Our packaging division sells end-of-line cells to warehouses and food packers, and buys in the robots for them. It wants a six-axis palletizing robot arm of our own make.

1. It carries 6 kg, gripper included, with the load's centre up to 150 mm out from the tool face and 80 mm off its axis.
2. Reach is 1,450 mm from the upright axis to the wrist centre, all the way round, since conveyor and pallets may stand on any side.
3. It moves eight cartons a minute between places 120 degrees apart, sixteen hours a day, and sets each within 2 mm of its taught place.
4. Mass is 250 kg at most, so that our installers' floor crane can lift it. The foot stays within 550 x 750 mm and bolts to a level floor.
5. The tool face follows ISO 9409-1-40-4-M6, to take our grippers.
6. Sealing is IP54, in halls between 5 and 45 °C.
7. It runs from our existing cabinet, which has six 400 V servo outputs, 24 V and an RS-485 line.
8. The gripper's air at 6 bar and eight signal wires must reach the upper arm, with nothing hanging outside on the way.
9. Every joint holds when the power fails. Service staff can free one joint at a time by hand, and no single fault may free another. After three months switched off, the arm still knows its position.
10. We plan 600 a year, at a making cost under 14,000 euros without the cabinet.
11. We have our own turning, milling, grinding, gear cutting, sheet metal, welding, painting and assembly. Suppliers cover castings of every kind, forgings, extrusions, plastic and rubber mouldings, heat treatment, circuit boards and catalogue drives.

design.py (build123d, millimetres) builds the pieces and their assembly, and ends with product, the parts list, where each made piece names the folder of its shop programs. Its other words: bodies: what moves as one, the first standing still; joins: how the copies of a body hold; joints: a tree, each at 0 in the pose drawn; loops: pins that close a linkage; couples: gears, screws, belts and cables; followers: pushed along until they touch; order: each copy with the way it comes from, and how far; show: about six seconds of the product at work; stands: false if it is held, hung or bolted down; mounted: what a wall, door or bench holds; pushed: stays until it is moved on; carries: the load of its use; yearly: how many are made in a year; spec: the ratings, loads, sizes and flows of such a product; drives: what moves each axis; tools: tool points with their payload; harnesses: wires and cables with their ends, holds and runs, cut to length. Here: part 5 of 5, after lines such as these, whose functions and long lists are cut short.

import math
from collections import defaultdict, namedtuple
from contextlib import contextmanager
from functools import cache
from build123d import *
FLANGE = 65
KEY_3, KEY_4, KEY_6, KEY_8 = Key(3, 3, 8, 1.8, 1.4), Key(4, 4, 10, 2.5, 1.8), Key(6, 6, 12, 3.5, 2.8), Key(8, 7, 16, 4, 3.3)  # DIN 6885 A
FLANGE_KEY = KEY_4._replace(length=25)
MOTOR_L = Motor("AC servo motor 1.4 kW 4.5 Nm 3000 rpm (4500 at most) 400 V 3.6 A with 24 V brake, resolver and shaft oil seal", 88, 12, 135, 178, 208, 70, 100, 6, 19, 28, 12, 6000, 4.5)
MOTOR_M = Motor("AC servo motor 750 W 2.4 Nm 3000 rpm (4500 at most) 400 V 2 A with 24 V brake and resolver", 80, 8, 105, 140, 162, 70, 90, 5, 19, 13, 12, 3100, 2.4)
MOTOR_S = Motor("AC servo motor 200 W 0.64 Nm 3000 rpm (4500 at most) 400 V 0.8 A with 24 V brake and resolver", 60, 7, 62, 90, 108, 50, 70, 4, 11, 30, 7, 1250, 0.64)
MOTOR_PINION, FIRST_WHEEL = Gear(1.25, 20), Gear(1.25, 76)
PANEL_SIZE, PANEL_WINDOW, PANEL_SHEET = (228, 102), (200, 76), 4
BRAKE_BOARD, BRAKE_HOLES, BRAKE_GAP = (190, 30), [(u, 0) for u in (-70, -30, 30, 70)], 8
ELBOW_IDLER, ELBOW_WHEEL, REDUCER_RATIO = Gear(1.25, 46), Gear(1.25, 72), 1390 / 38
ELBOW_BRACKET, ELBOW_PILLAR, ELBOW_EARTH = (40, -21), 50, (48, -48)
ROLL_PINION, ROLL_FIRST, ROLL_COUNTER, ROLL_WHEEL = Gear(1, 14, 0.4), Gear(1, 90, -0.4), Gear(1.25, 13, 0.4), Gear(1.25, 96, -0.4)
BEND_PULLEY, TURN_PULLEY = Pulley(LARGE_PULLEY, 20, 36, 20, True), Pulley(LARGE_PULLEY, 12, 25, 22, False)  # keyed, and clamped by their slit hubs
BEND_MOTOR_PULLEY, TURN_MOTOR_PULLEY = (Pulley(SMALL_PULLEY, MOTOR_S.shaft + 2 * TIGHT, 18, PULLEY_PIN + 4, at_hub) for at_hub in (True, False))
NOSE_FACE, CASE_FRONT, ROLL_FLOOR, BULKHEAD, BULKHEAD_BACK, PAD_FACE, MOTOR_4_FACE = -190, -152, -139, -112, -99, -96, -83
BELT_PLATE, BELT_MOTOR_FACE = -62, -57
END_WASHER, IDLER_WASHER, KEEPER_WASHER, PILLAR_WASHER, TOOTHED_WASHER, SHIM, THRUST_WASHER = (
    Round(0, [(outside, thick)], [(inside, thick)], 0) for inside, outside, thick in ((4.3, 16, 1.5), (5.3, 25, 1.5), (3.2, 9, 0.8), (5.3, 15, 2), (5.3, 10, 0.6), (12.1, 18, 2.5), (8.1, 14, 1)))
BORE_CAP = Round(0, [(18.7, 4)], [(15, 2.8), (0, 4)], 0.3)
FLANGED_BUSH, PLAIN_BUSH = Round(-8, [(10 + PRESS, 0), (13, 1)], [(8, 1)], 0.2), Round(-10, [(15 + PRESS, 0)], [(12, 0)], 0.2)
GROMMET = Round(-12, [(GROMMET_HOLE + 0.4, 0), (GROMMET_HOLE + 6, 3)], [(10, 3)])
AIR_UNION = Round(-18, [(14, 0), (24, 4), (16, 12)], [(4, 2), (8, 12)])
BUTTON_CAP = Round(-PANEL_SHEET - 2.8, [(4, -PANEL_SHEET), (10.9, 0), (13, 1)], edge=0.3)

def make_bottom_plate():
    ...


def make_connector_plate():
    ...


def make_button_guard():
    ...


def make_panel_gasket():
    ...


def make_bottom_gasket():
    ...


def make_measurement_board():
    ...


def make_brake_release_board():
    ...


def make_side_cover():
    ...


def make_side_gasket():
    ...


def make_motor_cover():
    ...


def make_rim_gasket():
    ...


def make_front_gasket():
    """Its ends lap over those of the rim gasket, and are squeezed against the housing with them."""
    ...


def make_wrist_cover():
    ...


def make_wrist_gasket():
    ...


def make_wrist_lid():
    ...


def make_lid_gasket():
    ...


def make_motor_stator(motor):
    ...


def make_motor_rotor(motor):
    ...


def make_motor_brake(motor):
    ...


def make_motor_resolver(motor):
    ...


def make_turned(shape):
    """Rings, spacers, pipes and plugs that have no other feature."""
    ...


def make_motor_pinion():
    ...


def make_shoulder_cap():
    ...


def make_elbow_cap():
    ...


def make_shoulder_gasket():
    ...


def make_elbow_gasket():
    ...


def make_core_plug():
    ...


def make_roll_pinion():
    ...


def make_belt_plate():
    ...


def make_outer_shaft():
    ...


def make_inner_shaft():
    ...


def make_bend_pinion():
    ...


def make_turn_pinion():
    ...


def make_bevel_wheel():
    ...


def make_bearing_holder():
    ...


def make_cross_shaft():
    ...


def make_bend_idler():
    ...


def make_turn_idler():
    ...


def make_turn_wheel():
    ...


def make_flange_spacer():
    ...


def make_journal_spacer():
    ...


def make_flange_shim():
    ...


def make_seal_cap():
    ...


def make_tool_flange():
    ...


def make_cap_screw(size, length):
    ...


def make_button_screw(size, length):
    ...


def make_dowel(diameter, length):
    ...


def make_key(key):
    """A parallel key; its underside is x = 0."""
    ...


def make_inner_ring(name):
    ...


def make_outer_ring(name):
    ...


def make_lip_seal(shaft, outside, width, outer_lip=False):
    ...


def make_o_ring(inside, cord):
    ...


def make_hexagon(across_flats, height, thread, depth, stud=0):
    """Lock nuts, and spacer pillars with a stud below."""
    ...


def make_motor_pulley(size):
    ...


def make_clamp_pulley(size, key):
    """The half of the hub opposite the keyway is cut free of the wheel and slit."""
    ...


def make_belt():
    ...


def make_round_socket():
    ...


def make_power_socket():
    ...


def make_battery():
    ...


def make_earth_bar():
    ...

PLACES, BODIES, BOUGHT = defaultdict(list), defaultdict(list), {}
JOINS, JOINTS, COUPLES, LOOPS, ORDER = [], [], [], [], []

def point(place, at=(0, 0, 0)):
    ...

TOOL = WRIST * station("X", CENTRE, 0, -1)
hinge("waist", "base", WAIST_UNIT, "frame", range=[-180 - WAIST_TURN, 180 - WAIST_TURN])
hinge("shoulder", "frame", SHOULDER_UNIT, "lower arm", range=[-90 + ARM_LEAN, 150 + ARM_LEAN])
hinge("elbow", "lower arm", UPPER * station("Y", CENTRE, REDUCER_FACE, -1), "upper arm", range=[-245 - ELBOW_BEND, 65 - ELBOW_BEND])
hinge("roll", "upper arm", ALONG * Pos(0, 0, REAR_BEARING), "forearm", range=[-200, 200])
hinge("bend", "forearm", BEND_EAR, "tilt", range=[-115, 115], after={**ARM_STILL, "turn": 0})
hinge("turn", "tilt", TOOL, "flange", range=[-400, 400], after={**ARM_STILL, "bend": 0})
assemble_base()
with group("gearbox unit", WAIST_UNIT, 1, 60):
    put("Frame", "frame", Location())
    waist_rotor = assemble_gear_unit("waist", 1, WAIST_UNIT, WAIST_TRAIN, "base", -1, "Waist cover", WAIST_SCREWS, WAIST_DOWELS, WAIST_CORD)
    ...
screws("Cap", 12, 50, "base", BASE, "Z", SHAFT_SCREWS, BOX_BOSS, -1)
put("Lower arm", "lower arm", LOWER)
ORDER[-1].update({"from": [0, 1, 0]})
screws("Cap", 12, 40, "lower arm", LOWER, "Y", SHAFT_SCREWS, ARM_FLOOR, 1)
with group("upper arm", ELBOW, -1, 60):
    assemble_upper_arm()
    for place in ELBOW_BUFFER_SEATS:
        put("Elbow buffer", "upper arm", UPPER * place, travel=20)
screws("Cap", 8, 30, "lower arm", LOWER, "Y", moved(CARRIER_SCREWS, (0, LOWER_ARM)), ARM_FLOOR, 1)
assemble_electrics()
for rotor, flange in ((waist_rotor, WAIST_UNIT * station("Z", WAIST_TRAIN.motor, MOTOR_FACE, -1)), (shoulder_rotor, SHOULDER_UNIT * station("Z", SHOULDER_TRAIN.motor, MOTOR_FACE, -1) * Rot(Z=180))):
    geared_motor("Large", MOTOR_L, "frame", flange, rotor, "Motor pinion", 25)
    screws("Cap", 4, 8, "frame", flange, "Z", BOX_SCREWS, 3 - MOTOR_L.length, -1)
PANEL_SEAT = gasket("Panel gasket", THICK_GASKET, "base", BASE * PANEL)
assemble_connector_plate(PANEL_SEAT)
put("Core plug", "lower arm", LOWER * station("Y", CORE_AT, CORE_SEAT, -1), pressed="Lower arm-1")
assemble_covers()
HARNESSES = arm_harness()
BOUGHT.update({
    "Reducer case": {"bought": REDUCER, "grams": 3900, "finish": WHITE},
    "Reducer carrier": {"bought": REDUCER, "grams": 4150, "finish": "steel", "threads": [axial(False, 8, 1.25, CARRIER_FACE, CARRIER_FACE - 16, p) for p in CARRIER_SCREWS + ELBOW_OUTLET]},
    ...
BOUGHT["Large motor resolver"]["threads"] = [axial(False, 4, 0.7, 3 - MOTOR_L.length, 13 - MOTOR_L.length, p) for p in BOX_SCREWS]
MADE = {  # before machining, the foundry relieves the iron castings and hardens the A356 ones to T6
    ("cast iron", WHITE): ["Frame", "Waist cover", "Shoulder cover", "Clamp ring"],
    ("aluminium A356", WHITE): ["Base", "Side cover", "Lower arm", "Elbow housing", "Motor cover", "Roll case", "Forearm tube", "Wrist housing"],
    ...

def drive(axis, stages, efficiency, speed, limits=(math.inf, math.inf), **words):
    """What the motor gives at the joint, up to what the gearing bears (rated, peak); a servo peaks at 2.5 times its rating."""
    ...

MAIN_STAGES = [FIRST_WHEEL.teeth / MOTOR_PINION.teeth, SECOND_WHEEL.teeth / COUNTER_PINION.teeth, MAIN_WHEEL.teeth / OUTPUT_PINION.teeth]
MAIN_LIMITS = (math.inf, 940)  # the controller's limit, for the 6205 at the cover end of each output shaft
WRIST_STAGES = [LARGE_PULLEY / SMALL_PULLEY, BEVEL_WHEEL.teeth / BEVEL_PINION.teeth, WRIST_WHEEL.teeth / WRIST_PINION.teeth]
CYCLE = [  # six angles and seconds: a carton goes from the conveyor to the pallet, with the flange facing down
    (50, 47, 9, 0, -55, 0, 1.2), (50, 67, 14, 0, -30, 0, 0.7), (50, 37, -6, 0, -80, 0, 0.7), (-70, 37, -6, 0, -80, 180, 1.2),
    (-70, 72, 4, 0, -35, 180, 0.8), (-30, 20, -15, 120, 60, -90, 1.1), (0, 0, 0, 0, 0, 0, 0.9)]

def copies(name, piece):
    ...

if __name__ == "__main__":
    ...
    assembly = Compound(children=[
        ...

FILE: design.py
        *copies("Key 4x4x25", make_key(FLANGE_KEY)),  # Key 4x4x25
        *copies("Turn wheel", make_turn_wheel()),  # Turn wheel
        *copies("Bearing 71904 inner ring", make_inner_ring("71904")),  # Bearing 71904 inner ring
        *copies("Bearing 71904 outer ring", make_outer_ring("71904")),  # Bearing 71904 outer ring
        *copies("Flange spacer", make_flange_spacer()),  # Flange spacer
        *copies("Journal spacer", make_journal_spacer()),  # Journal spacer
        *copies("Flange shim", make_flange_shim()),  # Flange shim
        *copies("Seal cap", make_seal_cap()),  # Seal cap
        *copies("Cap screw M3x10", make_cap_screw(3, 10)),  # Cap screw M3x10
        *copies("Lip seal 25x32x4", make_lip_seal(25, 32, 4)),  # Lip seal 25x32x4
        *copies("Tool flange", make_tool_flange()),  # Tool flange
        *copies("Bore cap", make_turned(BORE_CAP)),  # Bore cap
        *copies("Bevel wheel", make_bevel_wheel()),  # Bevel wheel
        *copies("Bearing holder", make_bearing_holder()),  # Bearing holder
        *copies("Bearing 3002 inner ring", make_inner_ring("3002")),  # Bearing 3002 inner ring
        *copies("Bearing 3002 outer ring", make_outer_ring("3002")),  # Bearing 3002 outer ring
        *copies("Bend pinion", make_bend_pinion()),  # Bend pinion
        *copies("Flanged bush", make_turned(FLANGED_BUSH)),  # Flanged bush
        *copies("Turn pinion", make_turn_pinion()),  # Turn pinion
        *copies("Thrust washer", make_turned(THRUST_WASHER)),  # Thrust washer
        *copies("Inner shaft", make_inner_shaft()),  # Inner shaft
        *copies("Dowel 3x12", make_dowel(3, 12)),  # Dowel 3x12
        *copies("Outer shaft", make_outer_shaft()),  # Outer shaft
        *copies("Dowel 4x8", make_dowel(4, 8)),  # Dowel 4x8
        *copies("Plain bush", make_turned(PLAIN_BUSH)),  # Plain bush
        *copies("Cap screw M4x16", make_cap_screw(4, 16)),  # Cap screw M4x16
        *copies("Cross shaft", make_cross_shaft()),  # Cross shaft
        *copies("Shim ring", make_turned(SHIM)),  # Shim ring
        *copies("Keeper washer", make_turned(KEEPER_WASHER)),  # Keeper washer
        *copies("Button screw M3x8", make_button_screw(3, 8)),  # Button screw M3x8
        *copies("Turn idler", make_turn_idler()),  # Turn idler
        *copies("Bend idler", make_bend_idler()),  # Bend idler
        *copies("Wrist gasket", make_wrist_gasket()),  # Wrist gasket
        *copies("Wrist cover", make_wrist_cover()),  # Wrist cover
        *copies("Lid gasket", make_lid_gasket()),  # Lid gasket
        *copies("Wrist lid", make_wrist_lid()),  # Wrist lid
        *copies("Button screw M3x10", make_button_screw(3, 10)),  # Button screw M3x10
        *copies("Bearing 6804 inner ring", make_inner_ring("6804")),  # Bearing 6804 inner ring
        *copies("Bearing 6804 outer ring", make_outer_ring("6804")),  # Bearing 6804 outer ring
        *copies("Bend pulley", make_clamp_pulley(BEND_PULLEY, KEY_3)),  # Bend pulley

        *copies("Key 3x3x8", make_key(KEY_3)),  # Key 3x3x8
        *copies("Button screw M3x12", make_button_screw(3, 12)),  # Button screw M3x12
        *copies("Turn pulley", make_clamp_pulley(TURN_PULLEY, KEY_4)),  # Turn pulley
        *copies("Small motor stator", make_motor_stator(MOTOR_S)),  # Small motor stator
        *copies("Small motor rotor", make_motor_rotor(MOTOR_S)),  # Small motor rotor
        *copies("Small motor brake", make_motor_brake(MOTOR_S)),  # Small motor brake
        *copies("Small motor resolver", make_motor_resolver(MOTOR_S)),  # Small motor resolver
        *copies("Roll pinion", make_roll_pinion()),  # Roll pinion
        *copies("Dowel 3x10", make_dowel(3, 10)),  # Dowel 3x10
        *copies("O ring 53", make_o_ring(53, 1.5)),  # O ring 53
        *copies("Pillar", make_hexagon(8, BELT_PLATE - PAD_FACE, 5, 10, 8)),  # Pillar
        *copies("Belt plate", make_belt_plate()),  # Belt plate
        *copies("Pillar washer", make_turned(PILLAR_WASHER)),  # Pillar washer
        *copies("Cap screw M5x14", make_cap_screw(5, 14)),  # Cap screw M5x14
        *copies("Bend motor pulley", make_motor_pulley(BEND_MOTOR_PULLEY)),  # Bend motor pulley
        *copies("Turn motor pulley", make_motor_pulley(TURN_MOTOR_PULLEY)),  # Turn motor pulley
        *copies("Cap screw M4x12", make_cap_screw(4, 12)),  # Cap screw M4x12
        *copies("Toothed belt", make_belt()),  # Toothed belt
        *copies("Medium motor stator", make_motor_stator(MOTOR_M)),  # Medium motor stator
        *copies("Medium motor rotor", make_motor_rotor(MOTOR_M)),  # Medium motor rotor
        *copies("Medium motor brake", make_motor_brake(MOTOR_M)),  # Medium motor brake
        *copies("Medium motor resolver", make_motor_resolver(MOTOR_M)),  # Medium motor resolver
        *copies("Motor pinion", make_motor_pinion()),  # Motor pinion
        *copies("Dowel 3x18", make_dowel(3, 18)),  # Dowel 3x18
        *copies("O ring 73", make_o_ring(73, 1.5)),  # O ring 73
        *copies("Cap screw M8x30", make_cap_screw(8, 30)),  # Cap screw M8x30
        *copies("Panel gasket", make_panel_gasket()),  # Panel gasket
        *copies("Connector plate", make_connector_plate()),  # Connector plate
        *copies("Power socket", make_power_socket()),  # Power socket
        *copies("Cap screw M4x8", make_cap_screw(4, 8)),  # Cap screw M4x8
        *copies("Round socket", make_round_socket()),  # Round socket
        *copies("Socket nut", make_hexagon(24, 4, 20, 4)),  # Socket nut
        *copies("Air union", make_turned(AIR_UNION)),  # Air union
        *copies("Union nut", make_hexagon(17, 4, 14, 4)),  # Union nut
        *copies("Board spacer", make_hexagon(5.5, BRAKE_GAP, 3, 6, PANEL_SHEET)),  # Board spacer
        *copies("Brake release board", make_brake_release_board()),  # Brake release board
        *copies("Cap screw M3x6", make_cap_screw(3, 6)),  # Cap screw M3x6
        *copies("Button cap", make_turned(BUTTON_CAP)),  # Button cap
        *copies("Button guard", make_button_guard()),  # Button guard
        *copies("Button screw M5x12", make_button_screw(5, 12)),  # Button screw M5x12
        *copies("Measurement board", make_measurement_board()),  # Measurement board
        *copies("Battery", make_battery()),  # Battery
        *copies("Button screw M5x10", make_button_screw(5, 10)),  # Button screw M5x10
        *copies("Earth screw", make_button_screw(5, 8)),  # Earth screw
        *copies("Toothed washer", make_turned(TOOTHED_WASHER)),  # Toothed washer
        *copies("Earth bar", make_earth_bar()),  # Earth bar
        *copies("Tie pillar", make_hexagon(10, ELBOW_PILLAR, 5, 10, 6)),  # Tie pillar
        *copies("Grommet", make_turned(GROMMET)),  # Grommet
        *copies("Large motor stator", make_motor_stator(MOTOR_L)),  # Large motor stator
        *copies("Large motor rotor", make_motor_rotor(MOTOR_L)),  # Large motor rotor
        *copies("Large motor brake", make_motor_brake(MOTOR_L)),  # Large motor brake
        *copies("Large motor resolver", make_motor_resolver(MOTOR_L)),  # Large motor resolver
        *copies("Core plug", make_core_plug()),  # Core plug
        *copies("Side gasket", make_side_gasket()),  # Side gasket
        *copies("Side cover", make_side_cover()),  # Side cover
        *copies("Button screw M5x16", make_button_screw(5, 16)),  # Button screw M5x16
        *copies("Shoulder gasket", make_shoulder_gasket()),  # Shoulder gasket
        *copies("Shoulder cap", make_shoulder_cap()),  # Shoulder cap
        *copies("Elbow gasket", make_elbow_gasket()),  # Elbow gasket
        *copies("Elbow cap", make_elbow_cap()),  # Elbow cap
        *copies("Motor cover", make_motor_cover()),  # Motor cover
        *copies("Rim gasket", make_rim_gasket()),  # Rim gasket
        *copies("Front gasket", make_front_gasket()),  # Front gasket
        *copies("Cap screw M5x16", make_cap_screw(5, 16)),  # Cap screw M5x16
        *copies("Bottom gasket", make_bottom_gasket()),  # Bottom gasket
        *copies("Bottom plate", make_bottom_plate()),  # Bottom plate
    ])

product = {
    "name": "Six-axis palletizing robot arm, 6 kg, 1.45 m",
    "yearly": 600,
    "pieces": {**{name: {"folder": name.lower().replace(" ", "_"), "material": material, "finish": finish} for (material, finish), names in MADE.items() for name in names}, **BOUGHT},
    "bodies": dict(BODIES),
    "joins": JOINS,
    "joints": JOINTS,
    "couples": COUPLES,
    "loops": LOOPS,
    "followers": [{"joint": "stop pin", "between": ["Stop pin-1", "Waist cover-1"], "pushed": True}],
    "drives": [
        drive("waist", MAIN_STAGES, 0.92, 150, MAIN_LIMITS),
        drive("shoulder", MAIN_STAGES, 0.92, 160, MAIN_LIMITS),
        drive("elbow", [ELBOW_WHEEL.teeth / MOTOR_PINION.teeth, REDUCER_RATIO], 0.75, 170, (265, 662)),
        drive("roll", [ROLL_FIRST.teeth / ROLL_PINION.teeth, ROLL_WHEEL.teeth / ROLL_COUNTER.teeth], 0.9, 320),
        drive("bend", WRIST_STAGES, 0.82, 400, (24, 40), **{"with": "roll"}),
        drive("turn", WRIST_STAGES, 0.8, 460, (10, 18), **{"with": "bend"})],
    "tools": [{"on": "Tool flange-1", "at": point(TOOL, (0, 0, FLANGE)), "payload_kg": 6}],
    "harnesses": HARNESSES,
    "order": ORDER,
    "show": [{"move": dict(zip(("waist", "shoulder", "elbow", "roll", "bend", "turn"), pose)), "seconds": seconds} for *pose, seconds in CYCLE],
    "stands": False,
    "mounted": ["Base-1"],
    "carries": [{"on": ["Tool flange-1"], "newtons": 60}],
    "spec": {"grams": 250000, "ip": 54, "mates": [["Tool flange-1", "PCD 40"]]},
}
